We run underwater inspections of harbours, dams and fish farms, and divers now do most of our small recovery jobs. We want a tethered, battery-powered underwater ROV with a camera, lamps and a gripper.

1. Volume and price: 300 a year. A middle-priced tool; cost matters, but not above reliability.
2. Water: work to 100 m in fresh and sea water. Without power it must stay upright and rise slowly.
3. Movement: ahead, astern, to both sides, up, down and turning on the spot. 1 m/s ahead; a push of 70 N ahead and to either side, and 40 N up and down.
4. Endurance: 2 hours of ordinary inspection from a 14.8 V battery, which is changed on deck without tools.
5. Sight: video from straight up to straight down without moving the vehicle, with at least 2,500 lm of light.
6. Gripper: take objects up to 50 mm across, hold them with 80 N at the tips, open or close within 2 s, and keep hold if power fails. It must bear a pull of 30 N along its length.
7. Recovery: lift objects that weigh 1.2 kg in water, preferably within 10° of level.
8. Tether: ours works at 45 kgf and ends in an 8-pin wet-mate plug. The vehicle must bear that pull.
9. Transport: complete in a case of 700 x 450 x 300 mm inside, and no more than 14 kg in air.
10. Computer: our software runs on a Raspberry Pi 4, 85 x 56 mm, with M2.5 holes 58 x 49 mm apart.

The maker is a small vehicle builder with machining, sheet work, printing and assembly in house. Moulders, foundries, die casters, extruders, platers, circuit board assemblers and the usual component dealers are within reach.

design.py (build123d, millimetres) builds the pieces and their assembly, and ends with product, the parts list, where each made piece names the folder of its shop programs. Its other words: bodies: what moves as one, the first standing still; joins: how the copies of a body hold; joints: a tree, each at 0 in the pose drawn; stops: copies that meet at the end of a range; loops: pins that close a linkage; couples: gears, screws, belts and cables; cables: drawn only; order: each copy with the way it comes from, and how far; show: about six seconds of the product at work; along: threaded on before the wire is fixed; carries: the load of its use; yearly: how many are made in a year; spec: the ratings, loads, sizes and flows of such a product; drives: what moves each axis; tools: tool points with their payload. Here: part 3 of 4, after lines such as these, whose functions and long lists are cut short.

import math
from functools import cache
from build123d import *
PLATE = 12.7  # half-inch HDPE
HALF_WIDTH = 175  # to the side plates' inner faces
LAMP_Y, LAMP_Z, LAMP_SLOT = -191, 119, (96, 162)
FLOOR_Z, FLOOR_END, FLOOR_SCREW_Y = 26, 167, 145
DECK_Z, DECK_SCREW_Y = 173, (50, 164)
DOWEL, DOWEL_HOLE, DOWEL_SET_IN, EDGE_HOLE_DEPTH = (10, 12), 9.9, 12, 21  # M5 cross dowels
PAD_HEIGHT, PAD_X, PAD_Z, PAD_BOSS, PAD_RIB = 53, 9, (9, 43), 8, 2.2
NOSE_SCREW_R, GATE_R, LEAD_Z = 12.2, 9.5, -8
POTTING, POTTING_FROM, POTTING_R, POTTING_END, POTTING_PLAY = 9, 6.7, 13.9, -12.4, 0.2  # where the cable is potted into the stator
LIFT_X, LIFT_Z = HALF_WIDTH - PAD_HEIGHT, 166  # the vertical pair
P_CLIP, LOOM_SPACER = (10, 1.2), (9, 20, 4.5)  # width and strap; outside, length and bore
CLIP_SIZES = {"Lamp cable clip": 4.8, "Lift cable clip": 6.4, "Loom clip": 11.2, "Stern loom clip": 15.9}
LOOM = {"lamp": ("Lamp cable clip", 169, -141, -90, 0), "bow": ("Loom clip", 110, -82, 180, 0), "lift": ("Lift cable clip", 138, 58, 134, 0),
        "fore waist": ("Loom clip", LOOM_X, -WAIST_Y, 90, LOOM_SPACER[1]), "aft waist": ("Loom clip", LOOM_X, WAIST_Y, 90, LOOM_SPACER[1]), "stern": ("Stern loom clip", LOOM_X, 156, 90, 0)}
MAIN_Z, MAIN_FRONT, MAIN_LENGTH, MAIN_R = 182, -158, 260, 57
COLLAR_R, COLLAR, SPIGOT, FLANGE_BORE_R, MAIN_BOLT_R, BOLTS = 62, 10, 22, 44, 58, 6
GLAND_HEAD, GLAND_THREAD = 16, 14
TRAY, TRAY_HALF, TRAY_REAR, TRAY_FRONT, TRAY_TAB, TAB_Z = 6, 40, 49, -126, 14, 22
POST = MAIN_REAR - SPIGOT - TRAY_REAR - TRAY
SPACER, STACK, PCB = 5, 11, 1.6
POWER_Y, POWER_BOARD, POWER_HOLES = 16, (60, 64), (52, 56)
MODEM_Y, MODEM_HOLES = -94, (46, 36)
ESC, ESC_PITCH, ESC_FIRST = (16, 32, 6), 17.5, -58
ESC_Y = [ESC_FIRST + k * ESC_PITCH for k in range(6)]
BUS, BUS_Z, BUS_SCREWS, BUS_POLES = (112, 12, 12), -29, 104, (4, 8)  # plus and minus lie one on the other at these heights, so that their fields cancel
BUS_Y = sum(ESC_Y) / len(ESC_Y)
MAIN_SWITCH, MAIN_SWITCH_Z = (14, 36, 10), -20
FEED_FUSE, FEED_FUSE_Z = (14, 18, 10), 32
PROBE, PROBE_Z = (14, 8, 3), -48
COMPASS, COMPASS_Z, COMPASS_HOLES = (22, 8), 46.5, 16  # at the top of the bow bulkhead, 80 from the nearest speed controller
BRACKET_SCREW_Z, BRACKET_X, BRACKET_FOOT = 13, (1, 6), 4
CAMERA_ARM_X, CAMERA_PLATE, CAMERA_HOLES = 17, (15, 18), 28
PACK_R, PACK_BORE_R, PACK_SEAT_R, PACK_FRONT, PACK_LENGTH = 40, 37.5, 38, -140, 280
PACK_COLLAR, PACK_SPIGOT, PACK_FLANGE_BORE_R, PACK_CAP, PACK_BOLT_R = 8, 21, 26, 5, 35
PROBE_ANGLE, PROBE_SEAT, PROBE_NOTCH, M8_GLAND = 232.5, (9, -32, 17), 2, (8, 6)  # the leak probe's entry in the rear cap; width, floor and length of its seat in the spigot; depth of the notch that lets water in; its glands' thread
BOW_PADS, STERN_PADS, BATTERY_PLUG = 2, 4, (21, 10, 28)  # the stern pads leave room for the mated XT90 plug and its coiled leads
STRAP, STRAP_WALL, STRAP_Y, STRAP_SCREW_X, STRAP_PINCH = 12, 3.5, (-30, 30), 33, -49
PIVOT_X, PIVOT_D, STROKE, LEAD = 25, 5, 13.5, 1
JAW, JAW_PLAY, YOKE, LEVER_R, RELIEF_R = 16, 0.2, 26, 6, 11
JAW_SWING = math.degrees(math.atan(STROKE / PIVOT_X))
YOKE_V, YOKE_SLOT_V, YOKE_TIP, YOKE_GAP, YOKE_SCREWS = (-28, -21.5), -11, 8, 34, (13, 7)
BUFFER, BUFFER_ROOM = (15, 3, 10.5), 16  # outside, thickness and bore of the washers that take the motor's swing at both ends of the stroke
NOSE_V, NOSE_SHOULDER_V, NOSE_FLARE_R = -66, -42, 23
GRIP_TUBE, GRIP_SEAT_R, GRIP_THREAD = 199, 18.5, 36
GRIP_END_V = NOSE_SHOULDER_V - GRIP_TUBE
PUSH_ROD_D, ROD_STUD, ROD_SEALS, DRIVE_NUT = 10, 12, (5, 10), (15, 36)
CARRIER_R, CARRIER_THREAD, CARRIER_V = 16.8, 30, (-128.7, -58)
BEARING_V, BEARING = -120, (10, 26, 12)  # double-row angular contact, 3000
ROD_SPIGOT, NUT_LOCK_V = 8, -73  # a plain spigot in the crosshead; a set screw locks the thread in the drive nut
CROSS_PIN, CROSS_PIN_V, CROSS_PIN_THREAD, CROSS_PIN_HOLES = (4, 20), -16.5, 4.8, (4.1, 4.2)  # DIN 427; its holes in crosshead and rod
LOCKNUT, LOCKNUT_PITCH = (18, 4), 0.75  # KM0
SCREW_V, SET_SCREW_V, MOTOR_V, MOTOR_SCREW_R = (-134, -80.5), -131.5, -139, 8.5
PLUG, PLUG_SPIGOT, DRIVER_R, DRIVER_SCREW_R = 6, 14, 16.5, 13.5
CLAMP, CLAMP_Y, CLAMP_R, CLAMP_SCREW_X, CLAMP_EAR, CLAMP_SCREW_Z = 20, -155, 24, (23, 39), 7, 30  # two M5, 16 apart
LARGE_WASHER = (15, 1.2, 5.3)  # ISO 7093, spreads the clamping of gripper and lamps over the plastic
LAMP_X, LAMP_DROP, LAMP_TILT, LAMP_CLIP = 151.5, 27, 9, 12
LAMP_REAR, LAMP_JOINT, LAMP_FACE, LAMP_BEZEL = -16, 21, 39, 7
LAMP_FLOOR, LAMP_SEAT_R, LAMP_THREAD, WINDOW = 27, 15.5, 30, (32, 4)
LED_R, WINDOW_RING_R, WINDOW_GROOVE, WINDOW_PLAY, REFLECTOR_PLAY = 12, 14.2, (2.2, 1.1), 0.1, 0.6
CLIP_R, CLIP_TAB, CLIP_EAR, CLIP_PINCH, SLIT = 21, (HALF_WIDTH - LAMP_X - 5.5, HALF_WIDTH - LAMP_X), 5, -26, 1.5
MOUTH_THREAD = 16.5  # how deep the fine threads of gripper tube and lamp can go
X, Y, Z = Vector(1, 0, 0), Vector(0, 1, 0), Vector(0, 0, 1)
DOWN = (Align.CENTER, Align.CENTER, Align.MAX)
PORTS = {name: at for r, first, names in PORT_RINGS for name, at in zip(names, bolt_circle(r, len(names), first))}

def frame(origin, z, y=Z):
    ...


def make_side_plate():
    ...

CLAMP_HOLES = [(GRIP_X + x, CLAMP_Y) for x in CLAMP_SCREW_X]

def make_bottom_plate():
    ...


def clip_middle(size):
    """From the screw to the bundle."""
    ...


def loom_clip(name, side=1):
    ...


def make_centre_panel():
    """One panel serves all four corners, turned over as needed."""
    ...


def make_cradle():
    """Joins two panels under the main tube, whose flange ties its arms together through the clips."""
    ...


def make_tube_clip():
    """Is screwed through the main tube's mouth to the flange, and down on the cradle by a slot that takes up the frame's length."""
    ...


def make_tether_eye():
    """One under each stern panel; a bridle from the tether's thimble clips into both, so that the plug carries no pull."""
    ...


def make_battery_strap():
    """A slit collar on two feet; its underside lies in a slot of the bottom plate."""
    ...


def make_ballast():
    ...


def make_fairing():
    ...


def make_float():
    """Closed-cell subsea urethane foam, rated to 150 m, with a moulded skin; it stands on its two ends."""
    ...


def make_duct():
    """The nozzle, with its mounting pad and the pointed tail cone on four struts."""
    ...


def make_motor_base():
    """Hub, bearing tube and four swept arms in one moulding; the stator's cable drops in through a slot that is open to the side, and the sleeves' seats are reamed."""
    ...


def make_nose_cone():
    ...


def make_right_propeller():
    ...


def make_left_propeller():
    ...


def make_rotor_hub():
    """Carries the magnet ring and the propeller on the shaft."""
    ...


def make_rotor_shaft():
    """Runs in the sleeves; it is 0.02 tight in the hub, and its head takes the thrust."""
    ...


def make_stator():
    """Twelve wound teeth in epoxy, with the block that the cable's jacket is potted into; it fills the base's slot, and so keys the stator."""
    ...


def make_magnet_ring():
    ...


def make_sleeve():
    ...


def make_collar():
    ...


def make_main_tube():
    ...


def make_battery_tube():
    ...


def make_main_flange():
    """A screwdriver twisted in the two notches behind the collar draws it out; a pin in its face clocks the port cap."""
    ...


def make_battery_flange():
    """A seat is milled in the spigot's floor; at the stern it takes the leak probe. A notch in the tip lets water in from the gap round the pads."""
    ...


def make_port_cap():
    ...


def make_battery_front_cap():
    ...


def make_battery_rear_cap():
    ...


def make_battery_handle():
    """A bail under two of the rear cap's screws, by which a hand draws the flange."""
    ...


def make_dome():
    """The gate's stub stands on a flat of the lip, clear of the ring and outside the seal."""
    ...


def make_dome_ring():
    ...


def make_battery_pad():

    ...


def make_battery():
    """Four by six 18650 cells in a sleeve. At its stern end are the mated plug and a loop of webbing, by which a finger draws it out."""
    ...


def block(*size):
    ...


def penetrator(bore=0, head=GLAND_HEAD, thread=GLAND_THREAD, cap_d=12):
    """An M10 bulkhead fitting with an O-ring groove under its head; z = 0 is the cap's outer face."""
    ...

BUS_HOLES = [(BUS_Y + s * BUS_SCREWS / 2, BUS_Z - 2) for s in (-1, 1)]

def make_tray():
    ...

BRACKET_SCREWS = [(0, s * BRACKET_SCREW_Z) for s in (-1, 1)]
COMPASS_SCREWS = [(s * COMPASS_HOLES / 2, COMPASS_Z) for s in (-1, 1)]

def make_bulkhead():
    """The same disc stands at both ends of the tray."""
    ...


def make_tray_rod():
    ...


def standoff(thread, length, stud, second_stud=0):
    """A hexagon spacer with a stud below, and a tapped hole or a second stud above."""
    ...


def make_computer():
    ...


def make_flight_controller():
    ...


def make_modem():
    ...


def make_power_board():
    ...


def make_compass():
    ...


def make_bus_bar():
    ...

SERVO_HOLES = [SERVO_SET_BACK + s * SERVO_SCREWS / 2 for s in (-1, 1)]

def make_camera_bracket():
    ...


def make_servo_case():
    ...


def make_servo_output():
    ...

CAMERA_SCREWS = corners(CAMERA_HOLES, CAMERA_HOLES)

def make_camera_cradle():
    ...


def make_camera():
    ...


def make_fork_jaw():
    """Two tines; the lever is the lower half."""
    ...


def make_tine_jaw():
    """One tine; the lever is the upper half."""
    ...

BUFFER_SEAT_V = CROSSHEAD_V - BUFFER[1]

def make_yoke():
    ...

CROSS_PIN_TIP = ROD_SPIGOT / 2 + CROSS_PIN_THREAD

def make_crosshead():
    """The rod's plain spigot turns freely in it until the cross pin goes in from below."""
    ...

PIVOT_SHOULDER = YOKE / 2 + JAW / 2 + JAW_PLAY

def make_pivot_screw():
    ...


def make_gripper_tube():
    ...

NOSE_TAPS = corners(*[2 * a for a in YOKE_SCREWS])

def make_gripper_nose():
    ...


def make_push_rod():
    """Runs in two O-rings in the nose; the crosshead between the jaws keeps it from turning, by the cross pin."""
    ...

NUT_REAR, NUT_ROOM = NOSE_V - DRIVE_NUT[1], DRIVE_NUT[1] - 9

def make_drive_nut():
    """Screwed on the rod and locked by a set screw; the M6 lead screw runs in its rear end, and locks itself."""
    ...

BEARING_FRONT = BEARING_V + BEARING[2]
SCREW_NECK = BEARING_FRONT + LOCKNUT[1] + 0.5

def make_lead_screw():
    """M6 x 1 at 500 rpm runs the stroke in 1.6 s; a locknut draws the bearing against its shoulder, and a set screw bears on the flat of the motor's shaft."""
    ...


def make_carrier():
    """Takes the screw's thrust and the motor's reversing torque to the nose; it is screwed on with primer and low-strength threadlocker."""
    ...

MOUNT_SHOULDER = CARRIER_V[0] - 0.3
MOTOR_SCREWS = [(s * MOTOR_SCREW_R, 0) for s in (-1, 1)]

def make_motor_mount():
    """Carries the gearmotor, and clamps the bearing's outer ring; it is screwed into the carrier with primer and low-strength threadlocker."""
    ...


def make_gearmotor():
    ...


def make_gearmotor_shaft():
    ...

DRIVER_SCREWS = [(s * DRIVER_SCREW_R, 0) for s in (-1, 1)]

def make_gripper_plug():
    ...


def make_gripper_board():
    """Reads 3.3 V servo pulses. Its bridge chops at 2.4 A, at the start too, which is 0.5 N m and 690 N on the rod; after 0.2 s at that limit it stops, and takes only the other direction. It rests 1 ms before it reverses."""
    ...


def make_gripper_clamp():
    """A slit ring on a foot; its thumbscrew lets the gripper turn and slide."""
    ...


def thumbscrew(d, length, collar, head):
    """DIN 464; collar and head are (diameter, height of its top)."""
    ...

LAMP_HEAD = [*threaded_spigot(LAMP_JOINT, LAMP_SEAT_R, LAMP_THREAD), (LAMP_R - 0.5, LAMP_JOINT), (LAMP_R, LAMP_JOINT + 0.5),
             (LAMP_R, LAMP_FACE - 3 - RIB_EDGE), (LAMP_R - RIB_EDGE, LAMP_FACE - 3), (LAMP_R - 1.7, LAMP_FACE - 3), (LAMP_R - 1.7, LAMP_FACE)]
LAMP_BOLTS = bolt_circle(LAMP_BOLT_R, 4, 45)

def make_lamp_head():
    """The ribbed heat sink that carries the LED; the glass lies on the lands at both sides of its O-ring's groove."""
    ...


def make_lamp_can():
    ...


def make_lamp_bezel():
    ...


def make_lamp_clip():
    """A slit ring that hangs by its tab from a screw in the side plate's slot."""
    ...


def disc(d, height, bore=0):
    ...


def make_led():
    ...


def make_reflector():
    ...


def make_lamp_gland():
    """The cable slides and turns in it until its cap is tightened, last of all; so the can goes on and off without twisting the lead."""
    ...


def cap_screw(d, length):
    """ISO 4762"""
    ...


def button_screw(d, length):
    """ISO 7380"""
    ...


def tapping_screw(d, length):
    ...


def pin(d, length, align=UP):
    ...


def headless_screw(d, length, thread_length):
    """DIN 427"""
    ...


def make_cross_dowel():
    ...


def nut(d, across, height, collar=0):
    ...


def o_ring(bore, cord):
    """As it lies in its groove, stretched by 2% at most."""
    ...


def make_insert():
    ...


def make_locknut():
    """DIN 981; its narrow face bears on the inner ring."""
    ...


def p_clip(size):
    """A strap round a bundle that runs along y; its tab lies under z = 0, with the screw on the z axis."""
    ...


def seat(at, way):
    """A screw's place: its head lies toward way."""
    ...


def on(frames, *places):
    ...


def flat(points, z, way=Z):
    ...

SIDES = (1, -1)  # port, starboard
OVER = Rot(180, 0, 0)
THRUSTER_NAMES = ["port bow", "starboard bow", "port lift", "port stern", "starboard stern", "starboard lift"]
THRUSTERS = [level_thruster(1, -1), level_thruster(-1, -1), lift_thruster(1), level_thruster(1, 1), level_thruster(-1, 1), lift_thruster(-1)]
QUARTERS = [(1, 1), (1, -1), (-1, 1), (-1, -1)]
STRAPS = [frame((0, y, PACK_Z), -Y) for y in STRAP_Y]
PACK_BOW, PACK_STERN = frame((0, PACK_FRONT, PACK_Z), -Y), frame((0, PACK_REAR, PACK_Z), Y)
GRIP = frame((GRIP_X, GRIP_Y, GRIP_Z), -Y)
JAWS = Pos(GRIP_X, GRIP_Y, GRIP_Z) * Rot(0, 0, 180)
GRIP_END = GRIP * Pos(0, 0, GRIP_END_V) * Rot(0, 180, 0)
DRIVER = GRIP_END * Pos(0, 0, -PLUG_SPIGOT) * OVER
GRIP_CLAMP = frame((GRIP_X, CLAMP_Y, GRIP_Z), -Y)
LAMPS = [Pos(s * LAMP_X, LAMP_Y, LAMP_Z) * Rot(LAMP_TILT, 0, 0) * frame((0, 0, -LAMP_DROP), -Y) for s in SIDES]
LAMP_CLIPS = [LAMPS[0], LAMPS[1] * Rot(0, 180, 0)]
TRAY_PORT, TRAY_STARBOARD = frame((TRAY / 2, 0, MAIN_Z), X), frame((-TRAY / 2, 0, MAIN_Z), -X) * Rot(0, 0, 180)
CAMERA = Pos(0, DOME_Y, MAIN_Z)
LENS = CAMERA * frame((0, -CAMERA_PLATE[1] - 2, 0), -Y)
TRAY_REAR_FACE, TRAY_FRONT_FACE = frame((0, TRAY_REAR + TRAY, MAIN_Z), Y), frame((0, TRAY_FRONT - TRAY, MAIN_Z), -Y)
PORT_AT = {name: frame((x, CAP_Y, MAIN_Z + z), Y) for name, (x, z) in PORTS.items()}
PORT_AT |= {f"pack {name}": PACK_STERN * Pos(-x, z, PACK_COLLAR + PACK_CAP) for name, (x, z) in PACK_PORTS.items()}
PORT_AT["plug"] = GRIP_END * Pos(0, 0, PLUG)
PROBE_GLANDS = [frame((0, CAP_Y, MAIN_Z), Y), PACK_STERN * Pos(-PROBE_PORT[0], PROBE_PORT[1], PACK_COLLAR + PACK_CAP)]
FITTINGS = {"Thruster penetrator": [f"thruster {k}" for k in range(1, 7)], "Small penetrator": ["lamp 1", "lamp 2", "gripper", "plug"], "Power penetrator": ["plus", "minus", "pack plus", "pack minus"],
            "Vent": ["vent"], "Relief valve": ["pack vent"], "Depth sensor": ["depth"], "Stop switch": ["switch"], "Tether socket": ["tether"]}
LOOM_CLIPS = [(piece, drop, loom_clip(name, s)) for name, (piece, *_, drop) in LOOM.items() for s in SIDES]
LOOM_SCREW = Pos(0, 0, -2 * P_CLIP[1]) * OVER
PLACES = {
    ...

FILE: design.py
    "Power board": on([TRAY_PORT], Pos(POWER_Y, 0, SPACER)),
    "Tether modem": on([TRAY_STARBOARD], Pos(MODEM_Y, 0, SPACER) * Rot(0, 0, 180)),
    "Speed controller": on([TRAY_STARBOARD], *[Pos(y, 0, 0) for y in ESC_Y]),
    "Bus bar": on([TRAY_STARBOARD], Pos(BUS_Y, -BUS_Z)),
    "Bus screw": on([TRAY_STARBOARD], *flat([(y, -z) for y, z in BUS_HOLES], 3)),
    "Main switch": on([TRAY_REAR_FACE], Pos(0, MAIN_SWITCH_Z)),
    "Feed fuse": on([TRAY_REAR_FACE], Pos(0, FEED_FUSE_Z)),
    "Leak probe": on([TRAY_REAR_FACE, TRAY_FRONT_FACE], frame((0, PROBE_Z, -TRAY), -Z, Y)) + on([PACK_STERN], frame((0, PROBE_SEAT[1], (PROBE_SEAT[2] + PROBE_NOTCH) / 2 - PACK_SPIGOT), Y, X)),
    "Compass": on([TRAY_FRONT_FACE], frame((0, COMPASS_Z, -TRAY), -Z, Y)),
    "Compass screw": on([TRAY_FRONT_FACE], *flat(COMPASS_SCREWS, -TRAY - PCB, -Z)),
    "Camera bracket": [CAMERA],
    "Bracket screw": on([TRAY_FRONT_FACE], *flat(BRACKET_SCREWS, BRACKET_FOOT)),
    "Servo": [CAMERA],
    "Servo output": [CAMERA],
    "Servo screw": on([CAMERA], *[seat((BRACKET_X[1] + 2, y, 0), X) for y in SERVO_HOLES]),
    "Camera cradle": [CAMERA],
    "Horn screw": on([CAMERA], seat((CAMERA_ARM_X + 4, 0, 0), X)),
    "Camera": [LENS],
    "Camera screw": on([LENS], *flat(CAMERA_SCREWS, PCB)),
    "Gripper tube": on([GRIP], Pos(0, 0, GRIP_END_V)),
    "Gripper nose": [GRIP],
    "Gripper plug": [GRIP_END],
    "Gripper seal": [GRIP * Pos(0, 0, NOSE_SHOULDER_V - 3), GRIP_END * Pos(0, 0, -3)],
    "Rod seal": on([GRIP], *[Pos(0, 0, YOKE_V[0] - z) for z in ROD_SEALS]),
    "Push rod": [GRIP],
    "Drive nut": [GRIP],
    "Nut screw": on([GRIP], seat((0, 7, NUT_LOCK_V), Y)),
    "Lead screw": [GRIP],
    "Coupling screw": on([GRIP], seat((0, 6.5, SET_SCREW_V), Y)),
    "Thrust bearing": on([GRIP], Pos(0, 0, BEARING_V)),
    "Thrust bearing ring": on([GRIP], Pos(0, 0, BEARING_V)),
    "Bearing nut": on([GRIP], Pos(0, 0, BEARING_FRONT)),
    "Buffer": on([GRIP], Pos(0, 0, NOSE_V + STROKE), Pos(0, 0, BUFFER_SEAT_V)),
    "Carrier": [GRIP],
    "Motor mount": [GRIP],
    "Gearmotor": on([GRIP], Pos(0, 0, MOTOR_V)),
    "Gearmotor shaft": on([GRIP], Pos(0, 0, MOTOR_V)),
    "Motor screw": on([GRIP], *flat(MOTOR_SCREWS, MOTOR_V + 3)),
    "Gripper board": [DRIVER],
    "Driver screw": on([GRIP_END], *flat(DRIVER_SCREWS, -PLUG_SPIGOT - PCB, -Z)),
    "Yoke": [JAWS],
    "Yoke screw": on([GRIP], *flat(NOSE_TAPS, YOKE_V[1])),
    "Crosshead": [JAWS],
    "Crosshead screw": on([JAWS], seat((0, CROSS_PIN_V, CROSS_PIN_TIP - CROSS_PIN[1]), -Z)),
    "Fork jaw": [JAWS],
    "Tine jaw": [JAWS],
    "Pivot screw": on([JAWS], *flat([(PIVOT_X, 0), (-PIVOT_X, 0), (0, 0)], YOKE / 2)),
    "Gripper clamp": [GRIP_CLAMP],
    "Thumbscrew": on([GRIP_CLAMP], seat((CLAMP_EAR, CLAMP_SCREW_Z, 0), X)),
    "Clamp washer": flat(CLAMP_HOLES, FLOOR_Z, -Z),
    "Clamp screw": flat(CLAMP_HOLES, FLOOR_Z - LARGE_WASHER[1], -Z),
    "Lamp head": LAMPS,
    "Lamp can": LAMPS,
    "Lamp bezel": on(LAMPS, Pos(0, 0, LAMP_FACE)),
    "Lamp window": on(LAMPS, Pos(0, 0, LAMP_FACE)),
    "Window seal": on(LAMPS, Pos(0, 0, LAMP_FACE - WINDOW_GROOVE[1] + 0.75)),
    "Can seal": on(LAMPS, Pos(0, 0, LAMP_JOINT - 3)),
    "Bezel screw": on(LAMPS, *flat(LAMP_BOLTS, LAMP_FACE + LAMP_BEZEL)),
    "LED": on(LAMPS, Pos(0, 0, LAMP_FLOOR)),
    "Reflector": on(LAMPS, Pos(0, 0, LAMP_FLOOR + PCB)),
    "LED driver": on(LAMPS, Pos(0, 0, LAMP_HEAD[0][1]) * OVER),
    "Lamp gland": on(LAMPS, Pos(0, 0, LAMP_REAR) * OVER) + PROBE_GLANDS,  # two more lead the cable of the battery's leak probe
    "Lamp clip": LAMP_CLIPS,
    "Pinch screw": on(LAMP_CLIPS, seat((-CLIP_EAR, CLIP_PINCH, 0), -X)) + on(STRAPS, seat((STRAP_PINCH, CLIP_EAR, 0), Y)),
    "Lamp washer": [seat((s * (HALF_WIDTH + PLATE), LAMP_Y, LAMP_Z), s * X) for s in SIDES],
    "Lamp screw": [seat((s * (HALF_WIDTH + PLATE + LARGE_WASHER[1]), LAMP_Y, LAMP_Z), s * X) for s in SIDES],
    "Lamp nut": [seat((s * (LAMP_X + CLIP_TAB[0]), LAMP_Y, LAMP_Z), -s * X) for s in SIDES],
    **{name: [at for piece, _, at in LOOM_CLIPS if piece == name] for name in CLIP_SIZES},
    "Loom spacer": [at for _, drop, at in LOOM_CLIPS if drop],
    "Loom screw": [at * LOOM_SCREW for _, drop, at in LOOM_CLIPS if not drop],
    "Spacer screw": [at * LOOM_SCREW for _, drop, at in LOOM_CLIPS if drop],
}


def copies(name, piece):
    return [at * piece for at in PLACES[name]]


if __name__ == "__main__":
    assembly = Compound(children=[
        *copies("Side plate", make_side_plate()),  # Side plate
        *copies("Bottom plate", make_bottom_plate()),  # Bottom plate
        *copies("Centre panel", make_centre_panel()),  # Centre panel
        *copies("Frame screw", button_screw(5, 30)),  # Frame screw
        *copies("Frame nut", make_cross_dowel()),  # Frame nut
        *copies("Tether eye", make_tether_eye()),  # Tether eye
        *copies("Eye screw", button_screw(5, 20)),  # Eye screw
        *copies("Cradle", make_cradle()),  # Cradle
        *copies("Cradle screw", button_screw(4, 20)),  # Cradle screw
        *copies("Tube clip", make_tube_clip()),  # Tube clip
        *copies("Clip screw", cap_screw(4, 25)),  # Clip screw
        *copies("Flange screw", button_screw(3, 16)),  # Flange screw
        *copies("Battery strap", make_battery_strap()),  # Battery strap
        *copies("Strap screw", button_screw(4, 20)),  # Strap screw
        *copies("Ballast", make_ballast()),  # Ballast
        *copies("Ballast screw", tapping_screw(4.2, 22)),  # Ballast screw
        *copies("Fairing", make_fairing()),  # Fairing
        *copies("Float", make_float()),  # Float
        *copies("Fairing screw", tapping_screw(2.2, 22)),  # Fairing screw
        *copies("Duct", make_duct()),  # Duct
        *copies("Motor base", make_motor_base()),  # Motor base
        *copies("Nose cone", make_nose_cone()),  # Nose cone
        *copies("Right propeller", make_right_propeller()),  # Right propeller
        *copies("Left propeller", make_left_propeller()),  # Left propeller
        *copies("Stator", make_stator()),  # Stator
        *copies("Magnet ring", make_magnet_ring()),  # Magnet ring
        *copies("Rotor hub", make_rotor_hub()),  # Rotor hub
        *copies("Rotor shaft", make_rotor_shaft()),  # Rotor shaft
        *copies("Sleeve bearing", make_sleeve()),  # Sleeve bearing
        *copies("Shaft collar", make_collar()),  # Shaft collar
        *copies("Collar screw", pin(3, 3, DOWN)),  # Collar screw
        *copies("Propeller screw", button_screw(3, 6)),  # Propeller screw
        *copies("Nose screw", tapping_screw(2.2, 9.5)),  # Nose screw
        *copies("Arm screw", tapping_screw(2.2, 9.5)),  # Arm screw
        *copies("Pad insert", make_insert()),  # Pad insert
        *copies("Pad screw", button_screw(3, 20)),  # Pad screw
        *copies("Main tube", make_main_tube()),  # Main tube
        *copies("Main flange", make_main_flange()),  # Main flange
        *copies("Main seal", o_ring(105, 2.5)),  # Main seal
        *copies("Main face seal", o_ring(96, 2)),  # Main face seal
        *copies("Dome", make_dome()),  # Dome
        *copies("Dome ring", make_dome_ring()),  # Dome ring
        *copies("Dome screw", cap_screw(3, 12)),  # Dome screw
        *copies("Port cap", make_port_cap()),  # Port cap
        *copies("Cap pin", pin(3, 10)),  # Cap pin
        *copies("Port cap screw", cap_screw(3, 14)),  # Port cap screw
        *copies("Thruster penetrator", penetrator(6.4)),  # Thruster penetrator
        *copies("Small penetrator", penetrator(4.6)),  # Small penetrator
        *copies("Power penetrator", penetrator(7.1)),  # Power penetrator
        *copies("Vent", penetrator(head=20, cap_d=14)),  # Vent
        *copies("Relief valve", penetrator(head=20, cap_d=14)),  # Relief valve
        *copies("Depth sensor", penetrator(head=10)),  # Depth sensor
        *copies("Stop switch", penetrator(head=24, cap_d=14)),  # Stop switch
        *copies("Tether socket", penetrator(head=65, cap_d=17)),  # Tether socket
        *copies("Port seal", o_ring(11, 1.5)),  # Port seal
        *copies("Port nut", nut(10, 14, 4)),  # Port nut
        *copies("Battery tube", make_battery_tube()),  # Battery tube
        *copies("Battery flange", make_battery_flange()),  # Battery flange
        *copies("Battery seal", o_ring(72.8, 2)),  # Battery seal
        *copies("Battery face seal", o_ring(57, 2)),  # Battery face seal
        *copies("Battery front cap", make_battery_front_cap()),  # Battery front cap
        *copies("Battery rear cap", make_battery_rear_cap()),  # Battery rear cap
        *copies("Battery cap screw", cap_screw(3, 10)),  # Battery cap screw
        *copies("Battery handle", make_battery_handle()),  # Battery handle
        *copies("Handle screw", cap_screw(3, 12)),  # Handle screw
        *copies("Battery lock screw", button_screw(3, 6)),  # Battery lock screw
        *copies("Battery thumbscrew", thumbscrew(3, 6, (6, 5), (12, 7.5))),  # Battery thumbscrew
        *copies("Battery pad", make_battery_pad()),  # Battery pad
        *copies("Battery", make_battery()),  # Battery
        *copies("Tray", make_tray()),  # Tray
        *copies("Bulkhead", make_bulkhead()),  # Bulkhead
        *copies("Tray post", standoff(3, POST, 10, 6)),  # Tray post
        *copies("Tray rod", make_tray_rod()),  # Tray rod
        *copies("Rod screw", button_screw(3, 12)),  # Rod screw
        *copies("Board spacer", standoff(2.5, SPACER, 5)),  # Board spacer
        *copies("Stack spacer", standoff(2.5, STACK, 5)),  # Stack spacer
        *copies("Board screw", cap_screw(2.5, 5)),  # Board screw
        *copies("Computer", make_computer()),  # Computer
        *copies("Flight controller", make_flight_controller()),  # Flight controller
        *copies("Power board", make_power_board()),  # Power board
        *copies("Tether modem", make_modem()),  # Tether modem
        *copies("Speed controller", block(*ESC)),  # Speed controller
        *copies("Bus bar", make_bus_bar()),  # Bus bar
        *copies("Bus screw", cap_screw(2.5, 8)),  # Bus screw
        *copies("Main switch", block(*MAIN_SWITCH)),  # Main switch
        *copies("Feed fuse", block(*FEED_FUSE)),  # Feed fuse
        *copies("Leak probe", block(*PROBE)),  # Leak probe
        *copies("Compass", make_compass()),  # Compass
        *copies("Compass screw", tapping_screw(2.2, 6.5)),  # Compass screw
        *copies("Camera bracket", make_camera_bracket()),  # Camera bracket
        *copies("Bracket screw", button_screw(3, 10)),  # Bracket screw
        *copies("Servo", make_servo_case()),  # Servo
        *copies("Servo output", make_servo_output()),  # Servo output

        *copies("Servo screw", tapping_screw(2.2, 6.5)),  # Servo screw
        *copies("Camera cradle", make_camera_cradle()),  # Camera cradle
        *copies("Horn screw", cap_screw(2, 6)),  # Horn screw
        *copies("Camera", make_camera()),  # Camera
        *copies("Camera screw", tapping_screw(2.2, 6.5)),  # Camera screw
        *copies("Gripper tube", make_gripper_tube()),  # Gripper tube
        *copies("Gripper nose", make_gripper_nose()),  # Gripper nose
        *copies("Gripper plug", make_gripper_plug()),  # Gripper plug
        *copies("Gripper seal", o_ring(34.6, 1.5)),  # Gripper seal
        *copies("Rod seal", o_ring(9.4, 1.5)),  # Rod seal
        *copies("Push rod", make_push_rod()),  # Push rod
        *copies("Drive nut", make_drive_nut()),  # Drive nut
        *copies("Nut screw", pin(3, 3, DOWN)),  # Nut screw
        *copies("Lead screw", make_lead_screw()),  # Lead screw
        *copies("Coupling screw", pin(3, 5, DOWN)),  # Coupling screw
        *copies("Thrust bearing", disc(BEARING[1], BEARING[2], 15.2)),  # Thrust bearing
        *copies("Thrust bearing ring", disc(15.1, BEARING[2], BEARING[0])),  # Thrust bearing ring
        *copies("Bearing nut", make_locknut()),  # Bearing nut
        *copies("Buffer", disc(*BUFFER)),  # Buffer
        *copies("Carrier", make_carrier()),  # Carrier
        *copies("Motor mount", make_motor_mount()),  # Motor mount
        *copies("Gearmotor", make_gearmotor()),  # Gearmotor
        *copies("Gearmotor shaft", make_gearmotor_shaft()),  # Gearmotor shaft
        *copies("Motor screw", button_screw(3, 6)),  # Motor screw
        *copies("Gripper board", make_gripper_board()),  # Gripper board
        *copies("Driver screw", cap_screw(2, 6)),  # Driver screw
        *copies("Yoke", make_yoke()),  # Yoke
        *copies("Yoke screw", cap_screw(3, 12)),  # Yoke screw
        *copies("Crosshead", make_crosshead()),  # Crosshead
        *copies("Crosshead screw", headless_screw(*CROSS_PIN, CROSS_PIN_THREAD)),  # Crosshead screw
        *copies("Fork jaw", make_fork_jaw()),  # Fork jaw
        *copies("Tine jaw", make_tine_jaw()),  # Tine jaw
        *copies("Pivot screw", make_pivot_screw()),  # Pivot screw
        *copies("Gripper clamp", make_gripper_clamp()),  # Gripper clamp
        *copies("Thumbscrew", thumbscrew(4, 14, (7, 5), (14, 9))),  # Thumbscrew
        *copies("Clamp washer", disc(*LARGE_WASHER)),  # Clamp washer
        *copies("Clamp screw", button_screw(5, 20)),  # Clamp screw
        *copies("Lamp head", make_lamp_head()),  # Lamp head
        *copies("Lamp can", make_lamp_can()),  # Lamp can
        *copies("Lamp bezel", make_lamp_bezel()),  # Lamp bezel
        *copies("Lamp window", disc(*WINDOW)),  # Lamp window
        *copies("Window seal", o_ring(26.4, 1.5)),  # Window seal
        *copies("Can seal", o_ring(28.6, 1.5)),  # Can seal
        *copies("Bezel screw", cap_screw(2, 10)),  # Bezel screw
        *copies("LED", make_led()),  # LED
        *copies("Reflector", make_reflector()),  # Reflector
        *copies("LED driver", disc(18, 5)),  # LED driver
        *copies("Lamp gland", make_lamp_gland()),  # Lamp gland
        *copies("Lamp clip", make_lamp_clip()),  # Lamp clip
        *copies("Pinch screw", cap_screw(3, 10)),  # Pinch screw
        *copies("Lamp washer", disc(*LARGE_WASHER)),  # Lamp washer
        *copies("Lamp screw", button_screw(5, 30)),  # Lamp screw
        *copies("Lamp nut", nut(5, 8, 4.7, 1.5)),  # Lamp nut
        *copies("Lamp cable clip", p_clip(CLIP_SIZES["Lamp cable clip"])),  # Lamp cable clip
        *copies("Lift cable clip", p_clip(CLIP_SIZES["Lift cable clip"])),  # Lift cable clip
        *copies("Loom clip", p_clip(CLIP_SIZES["Loom clip"])),  # Loom clip
        *copies("Stern loom clip", p_clip(CLIP_SIZES["Stern loom clip"])),  # Stern loom clip
        *copies("Loom spacer", disc(*LOOM_SPACER)),  # Loom spacer
        *copies("Loom screw", tapping_screw(4.2, 13)),  # Loom screw
        *copies("Spacer screw", tapping_screw(4.2, 32)),  # Spacer screw
    ])


# ================================================================ pieces
def made(name, material, finish, *threads):
    return {name: {"folder": name.lower().replace(" ", "_"), "material": material, "finish": finish, **({"threads": list(threads)} if threads else {})}}


def bought(name, what, finish=None, material=None, grams=None, *threads):
    given = {"finish": finish, "material": material, "grams": grams, "threads": list(threads)}
    return {name: {"bought": what, **{k: v for k, v in given.items() if v}}}


def stainless(what, *names):
    return {name: {"bought": what, "material": "stainless steel 316", "finish": "stainless steel"} for name in names}


def seal(name, what):
    return bought(name, what, "black rubber", "rubber NBR")


def thread(male, d, pitch, z0, z1, x=0, y=0):
    return {"male": male, "d": d, "pitch": pitch, "from": [x, y, z0], "to": [x, y, z1]}


ALU, BLACK, WHITE, FRAME_GREY = "aluminium 6061-T6", "#17181a anodised aluminium", "#f2f2ee plastic", "#3a3d41 plastic"
PORT_THREAD = thread(True, 10, 1, -1, -GLAND_THREAD)
THRUSTER_MOTOR = "frameless brushless outer-rotor motor 30 x 22, potted for sea water, 12 teeth, 14 magnets, 6 to 20 V, 400 rpm/V, 13 A peak, with its 6.3 mm cable potted in"
GRIPPER_MOTOR = "brushed DC motor 28 mm with planetary gearhead 14:1, 9 to 18 V, 6 A peak, 500 rpm, 0.5 N m"
SCREW_BEARING = "double-row angular contact ball bearing 3000-2RS, 10 x 26 x 12"
TILT_SERVO = "micro servo with metal gears, 5 V, 0.2 N m"
PIECES = {
    **made("Side plate", "HDPE", FRAME_GREY), **made("Bottom plate", "HDPE", FRAME_GREY), **made("Centre panel", "HDPE", FRAME_GREY),
    **made("Cradle", ALU, BLACK), **made("Tube clip", ALU, BLACK), **made("Battery strap", ALU, BLACK), **made("Tether eye", ALU, BLACK),
    **made("Ballast", "stainless steel 316", "stainless steel"),
    **made("Fairing", "ASA", "#d3182a plastic"), **made("Float", "foam", "#d9c98c plastic"),
    **made("Duct", "PC", WHITE), **made("Motor base", "PC", WHITE), **made("Nose cone", "PC", WHITE),
    **made("Right propeller", "PC", WHITE), **made("Left propeller", "PC", WHITE),
    **made("Rotor hub", "stainless steel 316", "stainless steel"), **made("Rotor shaft", "stainless steel 316", "stainless steel"),
    **made("Main tube", ALU, BLACK), **made("Main flange", ALU, BLACK), **made("Port cap", ALU, BLACK),
    **made("Dome", "PC", "clear"), **made("Dome ring", ALU, BLACK),
    **made("Battery tube", ALU, BLACK), **made("Battery flange", ALU, BLACK), **made("Battery front cap", ALU, BLACK), **made("Battery rear cap", ALU, BLACK),
    **made("Battery pad", "foam", "dark grey plastic"), **made("Battery handle", "stainless steel 316", "stainless steel"),
    **made("Tray", "ABS", "black plastic"), **made("Bulkhead", "ABS", "black plastic"), **made("Tray rod", ALU, "#1596c8 anodised aluminium"),
    **made("Camera bracket", "PA12", "black plastic"), **made("Camera cradle", "PA12", "black plastic"),
    **made("Power board", "FR4", "green"), **made("Gripper board", "FR4", "green"),
    **made("Gripper tube", ALU, BLACK, thread(False, GRIP_THREAD, 1, 7, MOUTH_THREAD), thread(False, GRIP_THREAD, 1, GRIP_TUBE - 7, GRIP_TUBE - MOUTH_THREAD)),
    **made("Gripper nose", ALU, BLACK, thread(True, GRIP_THREAD, 1, CARRIER_V[1], NOSE_SHOULDER_V - 8.5), thread(True, CARRIER_THREAD, 1, NOSE_V, CARRIER_V[1] - 2)),
    **made("Gripper plug", ALU, BLACK, thread(True, GRIP_THREAD, 1, -PLUG_SPIGOT, -8.5)),
    **made("Push rod", "stainless steel 316", "stainless steel", thread(True, 8, 1.25, NOSE_V - ROD_STUD, NOSE_V - 2)),
    **made("Drive nut", "phosphor bronze", "bronze", thread(False, 8, 1.25, NOSE_V, NOSE_V - ROD_STUD - 2), thread(False, 6, LEAD, NUT_REAR, NUT_REAR + 8)),
    **made("Lead screw", "stainless steel 316", "stainless steel", thread(True, 6, LEAD, SCREW_V[1], SCREW_NECK + 2), thread(True, BEARING[0], LOCKNUT_PITCH, SCREW_NECK, BEARING_FRONT + 0.8)),
    **made("Carrier", ALU, "aluminium", thread(False, CARRIER_THREAD, 1, CARRIER_V[0], BEARING_V - 2), thread(False, CARRIER_THREAD, 1, CARRIER_V[1], NOSE_V - 1)),
    **made("Motor mount", ALU, "aluminium", thread(True, CARRIER_THREAD, 1, BEARING_V - 2.5, MOUNT_SHOULDER + 1.6)),
    **made("Yoke", ALU, BLACK),
    **made("Crosshead", ALU, "#0fa3c0 anodised aluminium"),
    **made("Fork jaw", "acetal (POM)", "black plastic"), **made("Tine jaw", "acetal (POM)", "black plastic"), **made("Gripper clamp", ALU, BLACK),
    **made("Lamp head", ALU, "aluminium", thread(True, LAMP_THREAD, 1, LAMP_JOINT - 14, LAMP_JOINT - 8.5)),
    **made("Lamp can", ALU, BLACK, thread(False, LAMP_THREAD, 1, LAMP_JOINT - 7, LAMP_JOINT - MOUTH_THREAD)),
    **made("Lamp bezel", ALU, BLACK), **made("Lamp clip", ALU, BLACK),
    **stainless("ISO7380 M5x30", "Frame screw", "Lamp screw"), **stainless("ISO7040 M5", "Lamp nut"),
    **stainless("ISO7380 M5x20", "Clamp screw", "Eye screw"), **stainless("ISO7380 M4x20", "Cradle screw", "Strap screw"),
    **stainless("ISO4762 M4x25", "Clip screw"), **stainless("ISO7380 M3x16", "Flange screw"), **stainless("ISO7380 M3x20", "Pad screw"), **stainless("ISO7380 M3x6", "Propeller screw", "Motor screw", "Battery lock screw"),
    **stainless("ISO4762 M3x12", "Dome screw", "Yoke screw", "Handle screw"), **stainless("ISO4762 M3x14", "Port cap screw"), **stainless("ISO4762 M3x10", "Battery cap screw", "Pinch screw"),
    **stainless("ISO7380 M3x10", "Bracket screw"), **stainless("ISO7380 M3x12", "Rod screw"), **stainless("ISO4762 M2.5x5", "Board screw"), **stainless("ISO4762 M2.5x8", "Bus screw"),
    **stainless("ISO4762 M2x6", "Horn screw", "Driver screw"), **stainless("ISO4762 M2x10", "Bezel screw"),
    **stainless("TAPPING 4.2x22", "Ballast screw"), **stainless("TAPPING 2.2x22", "Fairing screw"), **stainless("TAPPING 2.2x9.5", "Nose screw", "Arm screw"), **stainless("TAPPING 2.2x6.5", "Servo screw", "Camera screw", "Compass screw"),
    **stainless("ISO4026 M3x3", "Collar screw", "Nut screw"), **stainless("ISO4026 M3x5", "Coupling screw"), **stainless("ISO2338 3x10", "Cap pin"),
    **stainless("INSERT M3x5", "Pad insert"),
    **bought("Bearing nut", "bearing locknut KM0, M10 x 0.75, set with threadlocker", "steel", "steel C45", 4, thread(False, BEARING[0], LOCKNUT_PITCH, 0, LOCKNUT[1])),
    **bought("Buffer", "self-adhesive polyurethane buffer washer 10.5 x 15 x 3, 90 Shore A", "black rubber", "TPU", 0.3),
    **bought("Thrust bearing", SCREW_BEARING, "steel", "bearing steel 100Cr6", 19), **bought("Thrust bearing ring", SCREW_BEARING, "steel", "bearing steel 100Cr6", 7),
    **bought("Frame nut", "cross dowel M5, 10 x 12, slotted, A4", "stainless steel", "stainless steel 316", 6, {"male": False, "d": 5, "pitch": 0.8, "from": [-DOWEL[0] / 2, 0, 0], "to": [DOWEL[0] / 2, 0, 0]}),
    **bought("Crosshead screw", "headless screw with plain shank DIN 427 M4 x 20, A4", "stainless steel", "stainless steel 316", 1.8, thread(True, CROSS_PIN[0], 0.7, CROSS_PIN_THREAD - CROSS_PIN[1], -CROSS_PIN[1])),
    **seal("Main seal", "ORING 105x2.5"), **seal("Main face seal", "ORING 96x2"), **seal("Battery seal", "ORING 72x2"), **seal("Battery face seal", "ORING 57x2"),
    **seal("Port seal", "ORING 11x1.5"), **seal("Gripper seal", "ORING 34x1.5"), **seal("Rod seal", "ORING 9.5x1.5"), **seal("Window seal", "ORING 26x1.5"), **seal("Can seal", "ORING 28x1.5"),
    **bought("Stator", THRUSTER_MOTOR, "#22422f plastic", "electrical steel M270-35A", 42),
    **bought("Magnet ring", THRUSTER_MOTOR, "blackened steel", "mild steel S235", 28),
    **bought("Sleeve bearing", "flanged plastic plain bearing 5 x 7 x 4, water lubricated", "#d8d2b8 plastic", "acetal (POM)", 0.2),
    **bought("Shaft collar", "set collar DIN 705 A5, A4", "stainless steel", "stainless steel 316", 2.6, {"male": False, "d": 3, "pitch": 0.5, "from": [0, -5, 0], "to": [0, -2.5, 0]}),
    **bought("Thruster penetrator", "cable penetrator M10, sealing 6.3 mm cable, 300 m", BLACK, ALU, 8, PORT_THREAD),
    **bought("Small penetrator", "cable penetrator M10, sealing 4.5 mm cable, 300 m", BLACK, ALU, 9, PORT_THREAD),
    **bought("Power penetrator", "cable penetrator M10, sealing 7 mm cable, 300 m", BLACK, ALU, 8, PORT_THREAD),
    **bought("Vent", "enclosure vent and plug M10, 300 m", BLACK, ALU, 10, PORT_THREAD),
    **bought("Relief valve", "pressure relief valve M10, opens at 0.7 bar, with a plug for the vacuum test, 300 m", BLACK, ALU, 12, PORT_THREAD),
    **bought("Depth sensor", "depth and temperature sensor M10, 30 bar, I2C 3.3 V", BLACK, ALU, 12, PORT_THREAD),
    **bought("Stop switch", "sealed bulkhead switch M10, 26 V 1 A, 300 m", BLACK, ALU, 14, PORT_THREAD),
    **bought("Tether socket", "wet-mate bulkhead connector M10, 8 pins, keyed, with its cap, 300 m", "black rubber", "stainless steel 316", 45, PORT_THREAD),
    **bought("Port nut", "penetrator nut M10 x 1, 14 across flats", BLACK, ALU, 1, thread(False, 10, 1, 0, 4)),
    **bought("Battery", "lithium-ion battery 14.8 V 15.6 Ah with protection board and its thermistor, 80 A fuse, XT90 plug and pull loop", "#1f5fb0 plastic", "PVC", 1200),
    **bought("Main switch", "solid-state battery switch 26 V 120 A with current and voltage sense outputs, 3.3 V", "#24303c plastic", "FR4", 25),
    **bought("Feed fuse", "in-line holder with a mini blade fuse 32 V 15 A", "black plastic", "PA6-GF30 V0", 5),
    **bought("Bus bar", "insulated two-pole laminated terminal bus, 7 ways and a feed, 48 V 100 A", "black plastic", "PA6-GF30 V0", 70),
    **bought("Speed controller", "reversible brushless speed controller 7 to 26 V, 30 A", "#2059a8 plastic", "FR4", 16),
    **bought("Computer", "single-board computer Raspberry Pi 4, 5 V 6 W", "#1c7a3a plastic", "FR4", 46),
    **bought("Flight controller", "flight controller board with gyroscope, accelerometer, barometer, two I2C ports, battery and leak inputs and 16 PWM outputs of 3.3 V, 5 V 1 W", "#1b2c6b plastic", "FR4", 28),
    **bought("Compass", "three-axis compass board, I2C 3.3 V", "#1b2c6b plastic", "FR4", 1),
    **bought("Tether modem", "tether Ethernet modem board 7 to 28 V, 2 W", "#1b2c6b plastic", "FR4", 30),
    **bought("Leak probe", "leak probe, adhesive, 3.3 V", "#e0d060 plastic", "FR4", 1),
    **bought("Camera", "low-light USB camera board 1080p, 110 degrees, 5 V 1 W", "black plastic", "FR4", 14),
    **bought("Servo", TILT_SERVO, "black plastic", "PA6-GF30", 11),
    **bought("Servo output", TILT_SERVO, "brass", "brass C360", 2, {"male": False, "d": 2, "pitch": 0.4, "from": [CAMERA_ARM_X + 2, 0, 0], "to": [CAMERA_ARM_X - 4, 0, 0]}),
    **bought("Tray post", "hexagon spacer M3 x 25, studs at both ends", "brass", "brass C360", 5, thread(True, 3, 0.5, 0, -10), thread(True, 3, 0.5, POST, POST + 6)),
    **bought("Board spacer", "hexagon spacer M2.5 x 5, stud and hole", "brass", "brass C360", 0.8, thread(True, 2.5, 0.45, 0, -5), thread(False, 2.5, 0.45, SPACER, 0.5)),
    **bought("Stack spacer", "hexagon spacer M2.5 x 11, stud and hole", "brass", "brass C360", 1.8, thread(True, 2.5, 0.45, 0, -5), thread(False, 2.5, 0.45, STACK, STACK - 6)),
    **bought("Gearmotor", GRIPPER_MOTOR, "steel", "mild steel S235", 150, *[thread(False, 3, 0.5, 0, -5, x) for x, _ in MOTOR_SCREWS]),
    **bought("Gearmotor shaft", GRIPPER_MOTOR, "steel", "steel C45", 2),
    **bought("Pivot screw", "low-head shoulder screw 5 x 21, M4, A4", "stainless steel", "stainless steel 316", 4.3, thread(True, 4, 0.7, -PIVOT_SHOULDER, -YOKE)),
    **bought("Clamp washer", "large washer ISO 7093 for M5, A4", "stainless steel", "stainless steel 316", 1.5),
    **bought("Lamp washer", "large washer ISO 7093 for M5, A4, blackened", "blackened steel", "stainless steel 316", 1.5),
    **bought("Battery thumbscrew", "knurled thumbscrew DIN 464 M3 x 6, A4", "stainless steel", "stainless steel 316", 3.5, thread(True, 3, 0.5, 0, -6)),
    **bought("Thumbscrew", "knurled thumbscrew DIN 464 M4 x 14, A4", "blackened steel", "stainless steel 316", 7, thread(True, 4, 0.7, 0, -14)),
    **bought("Lamp window", "toughened glass disc 32 x 4", "clear", "glass", 8),
    **bought("LED", "white LED 1500 lm 12 W on a 24 mm metal-core board", "#f4eeb0 plastic", ALU, 3),
    **bought("Reflector", "LED reflector 24 mm, wide beam, self-adhesive", "chrome", ALU, 3),
    **bought("LED driver", "round LED driver 10 to 18 V, 1 A, dimmed by 3.3 V servo pulses, thermal cut-back", "#1c7a3a plastic", "FR4", 4),
    **bought("Lamp gland", "compression cable gland M8 x 1 with its seals, for 4.5 mm cable, 300 m", BLACK, ALU, 2, thread(True, 8, 1, 0, -6)),
    **{name: {"bought": f"P-clip for {size} mm, black nylon", "finish": "black plastic", "material": "PA6", "grams": round(0.4 + size / 16, 1)} for name, size in CLIP_SIZES.items()},
    **bought("Loom spacer", "plain spacer 4.5 x 9 x 20, black nylon", "black plastic", "PA6", 1.1),
    **stainless("TAPPING 4.2x13", "Loom screw"), **stainless("TAPPING 4.2x32", "Spacer screw"),
}


# ================================================================ joints
def xyz(v):
    return [round(c, 3) for c in Vector(v)]


def spot(at, *point):
    return (at * Pos(*point)).position


def heading(at, way):
    return spot(at, way) - at.position


def named(name, k=None, each=1):
    """All copies of a piece, or the share of the k-th unit."""
    numbers = range(1, len(PLACES[name]) + 1) if k is None else range((k - 1) * each + 1, k * each + 1)
    return [f"{name}-{n}" for n in numbers]


def dowel_plate(at):
    return f"Centre panel-{QUARTERS.index((math.copysign(1, at.X), math.copysign(1, at.Y))) + 1}" if at.Z > DECK_Z else "Bottom plate-1"


def propeller(k):
    return f"Right propeller-{k}" if k <= 3 else f"Left propeller-{k - 3}"


SIX, PAIR = range(1, 7), (1, 2)
ROTORS = [f"{name} rotor" for name in THRUSTER_NAMES]
LAMP_NAMES = ["port lamp", "starboard lamp"]
LAMP_PIECES = ["Lamp head", "Lamp can", "Lamp bezel", "Lamp window", "Window seal", "Can seal", "LED", "Reflector", "LED driver", "Lamp gland", "Lamp clip", "Pinch screw"]
LAMP_RANGE = [-120, 42]
BODIES = {
    "frame": ["Bottom plate-1"],
    **{ROTORS[k - 1]: [propeller(k), *[f"{n}-{k}" for n in ("Rotor hub", "Rotor shaft", "Magnet ring", "Shaft collar", "Collar screw")], *named("Propeller screw", k, 2)] for k in SIX},
    "camera": ["Camera cradle-1", "Servo output-1", "Horn screw-1", "Camera-1", *named("Camera screw")],
    "rod": ["Push rod-1", "Drive nut-1", "Nut screw-1", "Crosshead-1", "Crosshead screw-1", "Pivot screw-3"],
    "lead screw": ["Lead screw-1", "Gearmotor shaft-1", "Coupling screw-1", "Thrust bearing ring-1", "Bearing nut-1"],
    "fork jaw": ["Fork jaw-1"],
    "tine jaw": ["Tine jaw-1"],
    **{LAMP_NAMES[k - 1]: [f"{n}-{k}" for n in LAMP_PIECES] + named("Bezel screw", k, 4) for k in PAIR},
}
JOINS = [
    *[[s, f"Motor base-{k}", "press"] for k in SIX for s in named("Sleeve bearing", k, 2)],
    *[[s, f"Duct-{k}", "press"] for k in SIX for s in named("Pad insert", k, 4)],  # knurled, and set with heat
    *[[f"{a}-{k}", f"{b}-{k}", how] for k in SIX for a, b, how in (("Stator", "Motor base", "glue"), ("Magnet ring", "Rotor hub", "glue"), ("Rotor shaft", "Rotor hub", "press"))],
    *[[f"Frame nut-{k}", dowel_plate(at.position), "press"] for k, at in enumerate(PLACES["Frame nut"], 1)],
    ["Cap pin-1", "Main flange-2", "press"],
    *[[s, "Tray-1", "glue"] for s in named("Speed controller")],  # on foam tape, and can be peeled off
    *[[s, "Bulkhead-1", "glue"] for s in ("Main switch-1", "Feed fuse-1")],  # on foam tape too
    *[[f"Leak probe-{k}", f"Bulkhead-{k}", "glue"] for k in PAIR],  # self-adhesive, 2 mm over the tube's floor at each end
    ["Leak probe-3", "Battery flange-2", "glue"],  # self-adhesive too, in its seat in the spigot
    *[[f"Reflector-{k}", f"LED-{k}", "glue"] for k in PAIR],  # self-adhesive
    ["Buffer-1", "Gripper nose-1", "glue"], ["Buffer-2", "Yoke-1", "glue"],  # self-adhesive
    *[[f"{a}-{k}", f"Lamp head-{k}", "glue"] for k in PAIR for a in ("LED", "LED driver")],  # thermal adhesive
    *[[f"Lamp clip-{k}", f"Lamp can-{k}", "clamp"] for k in PAIR],
    *[[s, "Battery tube-1", "clamp"] for s in named("Battery strap")],
    ["Gripper clamp-1", "Gripper tube-1", "clamp"],  # with the thumbscrew eased, the gripper can be rolled and slid
]


def hinge(name, moves, at, axis, **more):
    return {"name": name, "type": "hinge", "on": "frame", "moves": moves, "at": xyz(at), "axis": xyz(axis), **more}


JOINTS = [
    *[hinge(name, rotor, at.position, heading(at, Z)) for name, rotor, at in zip(THRUSTER_NAMES, ROTORS, THRUSTERS)],
    hinge("camera tilt", "camera", CAMERA.position, X, range=[-90, 90]),
    {"name": "grip", "type": "slide", "on": "frame", "moves": "rod", "at": xyz(spot(GRIP, 0, 0, NOSE_SHOULDER_V)), "axis": xyz(-Y), "range": [0, STROKE]},
    hinge("lead screw", "lead screw", spot(GRIP, 0, 0, BEARING_V + BEARING[2] / 2), Y),
    hinge("fork jaw", "fork jaw", spot(JAWS, PIVOT_X, 0, 0), -Z, range=[0, round(JAW_SWING, 1)]),
    hinge("tine jaw", "tine jaw", spot(JAWS, -PIVOT_X, 0, 0), Z, range=[0, round(JAW_SWING, 1)]),
    # A lamp has no stop but the frame and its cable, and with its nut eased it also slides up and down its slot
    *[hinge(f"{name} tilt", name, (s * HALF_WIDTH, LAMP_Y, LAMP_Z), X, range=LAMP_RANGE, holds_by=[f"Lamp nut-{k}", f"Lamp clip-{k}"]) for k, s, name in zip(PAIR, SIDES, LAMP_NAMES)],
]


# ================================================================ order of assembly
def put(name, k=None, way=Z, travel=60, each=1, **more):
    """Steps that bring copies in along a direction of their own; those that come the same way share a step."""
    steps = {}
    for copy in named(name, k, each):
        at = PLACES[name][int(copy.rpartition("-")[2]) - 1]
        steps.setdefault(tuple(xyz(heading(at, way))), []).append(copy)
    return [{"put": group, "from": list(way), "travel": travel, **more} for way, group in steps.items()]


def bring(what, way, travel):
    return [{"put": what if isinstance(what, list) else [what], "from": xyz(way), "travel": travel}]


def stretch(name, k=None, each=1):
    return [{"put": [copy], "in_place": "opened"} for copy in named(name, k, each)]


def group(name, first, *steps):
    return [{"group": name, "steps": [{"put": [first]}, *[s for some in steps for s in some]]}]


def thruster_steps(k):
    flow = heading(THRUSTERS[k - 1], Z)
    return [
        *group(f"rotor {k}", f"Rotor hub-{k}", put("Rotor shaft", k), bring(propeller(k), flow, 40), put("Propeller screw", k, each=2)),
        *group(f"thruster {k}", f"Motor base-{k}", put("Sleeve bearing", k, each=2), bring([f"Stator-{k}", f"Magnet ring-{k}"], flow, 60), bring(f"@rotor {k}", flow, 60), put("Shaft collar", k, -Z), put("Collar screw", k),
               put("Nose cone", k, -Z), put("Nose screw", k, each=2), put("Duct", k), put("Arm screw", k, each=4), put("Pad insert", k, each=4)),
    ]


def fit_ports(*ports):
    """The penetrators come sealed on their cables, whose ends are fed through the cap with them."""
    steps = []
    for port in ports:
        k = list(PORT_AT).index(port) + 1
        name = next(n for n, some in FITTINGS.items() if port in some)
        steps += put("Port seal", k) + put(name, FITTINGS[name].index(port) + 1) + put("Port nut", k)
    return steps


def dowels(plate):
    return bring([f"Frame nut-{k}" for k, at in enumerate(PLACES["Frame nut"], 1) if dowel_plate(at.position) == plate], Z, 30)


def lamp_steps(k):
    """The cable is fed through the eased gland and the can, and soldered to the driver, before the can is screwed on."""
    return group(f"can {k}", f"Lamp can-{k}", put("Lamp gland", k)) + group(f"lamp {k}", f"Lamp head-{k}", put("LED", k), put("Reflector", k), put("Window seal", k), put("Lamp window", k), put("Lamp bezel", k), put("Bezel screw", k, each=4),
                 put("LED driver", k), stretch("Can seal", k), bring(f"@can {k}", heading(LAMPS[k - 1], -Z), 60), bring(f"Lamp clip-{k}", heading(LAMPS[k - 1], -Z), 60), put("Pinch screw", k))


ORDER = [
    *[step for k in SIX for step in thruster_steps(k)],
    *[step for k in PAIR for step in lamp_steps(k)],
    *group("nose", "Gripper nose-1", stretch("Rod seal"), stretch("Gripper seal", 1), put("Buffer", 1, -Z)),
    *group("plug", "Gripper plug-1", stretch("Gripper seal", 2), fit_ports("plug"), put("Gripper board"), put("Driver screw")),
    *group("rod", "Drive nut-1", put("Push rod"), put("Nut screw")),
    *group("gripper", "Motor mount-1", bring(["Gearmotor-1", "Gearmotor shaft-1"], Y, 40), put("Motor screw"), put("Lead screw"), put("Coupling screw"),
           bring(["Thrust bearing-1", "Thrust bearing ring-1"], -Y, 60), put("Bearing nut"), put("Carrier", travel=80), bring("@rod", -Y, 60), bring("@nose", -Y, 80),
           put("Gripper tube", way=-Z, travel=200), bring("@plug", Y, 40), put("Yoke", way=Y), put("Yoke screw"), put("Buffer", 2), put("Crosshead", way=Y), put("Crosshead screw"), put("Fork jaw", way=X), put("Tine jaw", way=-X), put("Pivot screw"),
           put("Gripper clamp", way=-Z, travel=150), put("Thumbscrew")),
    *group("battery bow", "Battery flange-1", stretch("Battery seal", 1, 2), put("Battery face seal", 1), put("Battery front cap"), put("Battery cap screw", 1, each=BOLTS)),
    *group("battery cap", "Battery rear cap-1", fit_ports("pack plus", "pack minus", "pack vent"), put("Lamp gland", 4)),
    *group("battery stern", "Battery flange-2", stretch("Battery seal", 2, 2), put("Battery face seal", 2), put("Leak probe", 3, travel=20), bring("@battery cap", Y, 40), bring(named("Battery cap screw")[BOLTS:], Y, 60),
           put("Battery handle"), put("Handle screw")),
    *group("battery", "Battery tube-1", put("Battery strap", 1, Z, 130), put("Battery strap", 2, -Z, 130), put("Pinch screw", 2, each=2), bring("@battery bow", -Y, 40), put("Battery lock screw"),
           # The stern pads are slipped over the flange's leads, and the plug is mated, while the battery still stands out of the tube
           *[bring(pad, Y, PACK_LENGTH) for pad in named("Battery pad")[:BOW_PADS]], put("Battery", travel=PACK_LENGTH), *[bring(pad, Y, 80) for pad in named("Battery pad")[BOW_PADS:]],
           bring("@battery stern", Y, 40), put("Battery thumbscrew")),
    *group("camera", "Camera bracket-1", bring(["Servo-1", "Servo output-1"], X, 40), put("Servo screw")),
    *group("eye", "Camera cradle-1", put("Camera"), put("Camera screw")),
    *group("tray", "Tray-1", put("Board spacer"), put("Computer"), put("Stack spacer"), put("Flight controller"), put("Power board"), put("Tether modem"), put("Board screw"),
           put("Speed controller"), put("Bus bar"), put("Bus screw")),
    *group("bow bulkhead", "Bulkhead-2", put("Compass"), put("Compass screw")),
    *group("ports", "Port cap-1", fit_ports(*PORTS), put("Lamp gland", 3)),
    *group("electronics", "Main flange-2", stretch("Main seal", 2, 2), put("Tray post", way=-Z), put("Bulkhead", 1, -Z), put("Main switch", travel=40), put("Feed fuse", travel=40), put("Tray rod"), bring("@tray", -Y, 200), bring("@bow bulkhead", -Y, 60), put("Rod screw"), put("Leak probe", 1, travel=20, each=2),
           bring("@camera", -Y, 40), put("Bracket screw"), bring("@eye", X, 60), put("Horn screw"), put("Main face seal", 2), put("Cap pin"), bring("@ports", Y, 40), put("Port cap screw")),
    *group("dome", "Main flange-1", stretch("Main seal", 1, 2), put("Main face seal", 1), put("Dome"), put("Dome ring", travel=80), put("Dome screw")),
    *group("enclosure", "Main tube-1", bring("@electronics", Y, 340), bring("@dome", -Y, 100), put("Tube clip", way=X), put("Flange screw")),
    *group("deck", "Cradle-1", bring(["Centre panel-2", "Centre panel-4"], Z, 40), put("Cradle screw", 1, each=4)),
    *group("after deck", "Cradle-2", bring(["Centre panel-1", "Centre panel-3"], Z, 40), put("Cradle screw", 2, each=4), put("Tether eye", way=-Y), put("Eye screw")),
]
for deck, thrusters, quarters in zip(ORDER[-2:], ((1, 2), (4, 5)), ((2, 4), (1, 3))):
    for k, q in zip(thrusters, quarters):
        deck["steps"] += bring(f"@thruster {k}", -Z, 60) + put("Pad screw", k, each=4)
    for q in quarters:
        deck["steps"] += dowels(f"Centre panel-{q}")
        deck["steps"] += put("Float", q, travel=80) + put("Fairing", q, travel=80) + put("Fairing screw", q, each=4)


def frame_screws(test):
    return [step for k, at in enumerate(PLACES["Frame screw"], 1) if test(at.position) for step in put("Frame screw", k)]


def fix_loom(end):
    """Each clip is bent round its cables, and screwed up from below; the outer ones come in through the side plates' windows."""
    steps = []
    for name in ["Loom spacer", *CLIP_SIZES, "Loom screw", "Spacer screw"]:
        for copy, (x, y, _) in zip(named(name), (at.position for at in PLACES[name])):
            if y * end > 0:
                steps += [{"put": [copy], "path": [xyz(-25 * Z), xyz(math.copysign(60, x) * X)]}] if abs(x) > LIFT_X else bring(copy, -Z, 35 if "screw" in name else 5)
    return steps


ORDER += [
    *[step for k, t, s in zip(PAIR, (3, 6), SIDES) for step in group(f"side {k}", f"Side plate-{k}", bring(f"@thruster {t}", -s * X, 40), put("Pad screw", t, each=4))],
    {"put": ["Bottom plate-1"]},
    *put("Ballast", way=-Z), *put("Ballast screw"),
    *bring("@battery", Z, 100), *put("Strap screw"),
    *dowels("Bottom plate-1"),
    *bring("@side 1", X, 120), *bring("@side 2", -X, 120), *frame_screws(lambda p: p.Z < DECK_Z),
    *bring("@deck", Z, 200), *bring("@after deck", Z, 200), *frame_screws(lambda p: p.Z > DECK_Z),
    *bring("@enclosure", Z, 150), *put("Clip screw", travel=90),
    *[step for k in PAIR for step in bring(f"@lamp {k}", -Y, 100)], *put("Lamp washer"), *put("Lamp screw"), *put("Lamp nut", travel=15),
    *fix_loom(-1),
    *bring("@gripper", -Y, 200), *put("Clamp washer"), *put("Clamp screw"),
    *fix_loom(1),
]


# ================================================================ cables
def cable(d, points, finish="black rubber", bodies=("frame",), hand_over=0):
    """A run through corner points, each rounded to three diameters; the first hand_over points belong to the first body."""
    points = [Vector(p) for p in points]
    ways = [(b - a).normalized() for a, b in zip(points, points[1:])]
    stations = [(points[0], ways[0])]
    for corner, a, b in zip(points[1:], ways, ways[1:]):
        turn = math.radians(a.get_angle(b))
        if turn > 0.01:
            r = 3 * d + 0.2
            stations += [(corner - a * r * math.tan(turn / 2), a), (corner + (b - a).normalized() * r * (1 / math.cos(turn / 2) - 1), (a + b).normalized()), (corner + b * r * math.tan(turn / 2), b)]
    stations.append((points[-1], ways[-1]))
    return {"d": d, "finish": finish, "through": [[bodies[0 if n < hand_over else -1], xyz(p), xyz(w)] for n, (p, w) in enumerate(stations)]}


def inside(d, points, finish="black rubber", **more):
    """A run in the main tube, from its axis."""
    return cable(d, [(x, y, MAIN_Z + z) for x, y, z in points], finish, **more)


def cores(d, points, step, *finishes):
    """Leads that run side by side in the main tube, a step apart."""
    return [inside(d, [Vector(p) + Vector(step) * (k - (len(finishes) - 1) / 2) for p in points], finish) for k, finish in enumerate(finishes)]


def clipped(name, side, place=(0, 0), reach=(12, 12)):
    """Two corners, before and behind a clip; place is across the bundle, toward the screw and up."""
    piece, _, _, angle, _ = LOOM[name]
    at, middle = loom_clip(name, side), clip_middle(CLIP_SIZES[piece])
    onward = side * (1 if angle > 0 else -1)
    return [spot(at, middle.X + place[0], onward * y, middle.Z + place[1]) for y in (-reach[0], reach[1])]


def to_port(name, role, side):
    """Through the stern clip, above the jet, and round into the cap."""
    place, lead, loop_y = STERN_LOOM[role]
    (x, z), (before, behind) = PORTS[name], clipped("stern", side, place, (lead, loop_y - LOOM["stern"][2]))
    return [before, behind, (x, loop_y, MAIN_Z + z), (x, PORT_IN, MAIN_Z + z)]


def past_waist(name, role, side, place):
    """Inboard of the lift duct and under the stern cradle."""
    return [clipped("aft waist", side, place, (0, WAIST_RUN[role]))[1], *to_port(name, role, side)]


def from_bow(name, role, side, across, along):
    """Inboard through the bow clip, then down and aft through both waist clips."""
    return [*clipped("bow", side, across, (17, 13)), clipped("fore waist", side, along, (26 - across[0], 0))[0], *past_waist(name, role, side, along)]


def thruster_cable(k):
    at, name = THRUSTERS[k - 1], f"thruster {k}"
    s, end = round(math.copysign(1, at.position.X)), at.position.Y
    start, rise = spot(at, 0, POTTING_R, LEAD_Z), spot(at, 0, PAD_HEIGHT - (5 if end else 10), LEAD_Z)
    if end < 0:
        run = from_bow(name, "bow", s, (-2.4, 0), (-1.2, 2.1))
    elif end > 0:
        run = [(s * 118, 88.5, rise.Z), *to_port(name, "stern", s)]
    else:
        before, behind = clipped("lift", s, reach=(40, 52))
        run = [(rise.X, -before.Y, 174), (rise.X, -before.Y, ARCH_Z), (before.X, before.Y, ARCH_Z), before, behind, *to_port(name, "lift", s)]
    return cable(6.3, [start, rise, *run])


def lamp_cable(k):
    at, s = LAMPS[k - 1], SIDES[k - 1]
    run = [spot(at, 0, 0, LAMP_HEAD[0][1] - 5), spot(at, 0, 0, LAMP_REAR - 22), *clipped("lamp", s, reach=(19, 62))]
    return cable(4.5, [*run, *from_bow(f"lamp {k}", "lamp", s, (3.2, 0), (3.2, -0.9))], bodies=(LAMP_NAMES[k - 1], "frame"), hand_over=2)


def gripper_cable():
    place = (-0.8, -3.2)
    return cable(4.5, [spot(GRIP_END, 0, 0, PLUG - GLAND_THREAD), spot(GRIP_END, 0, 0, PLUG + 32), clipped("aft waist", 1, place, (18, 0))[0], *past_waist("gripper", "gripper", 1, place)])
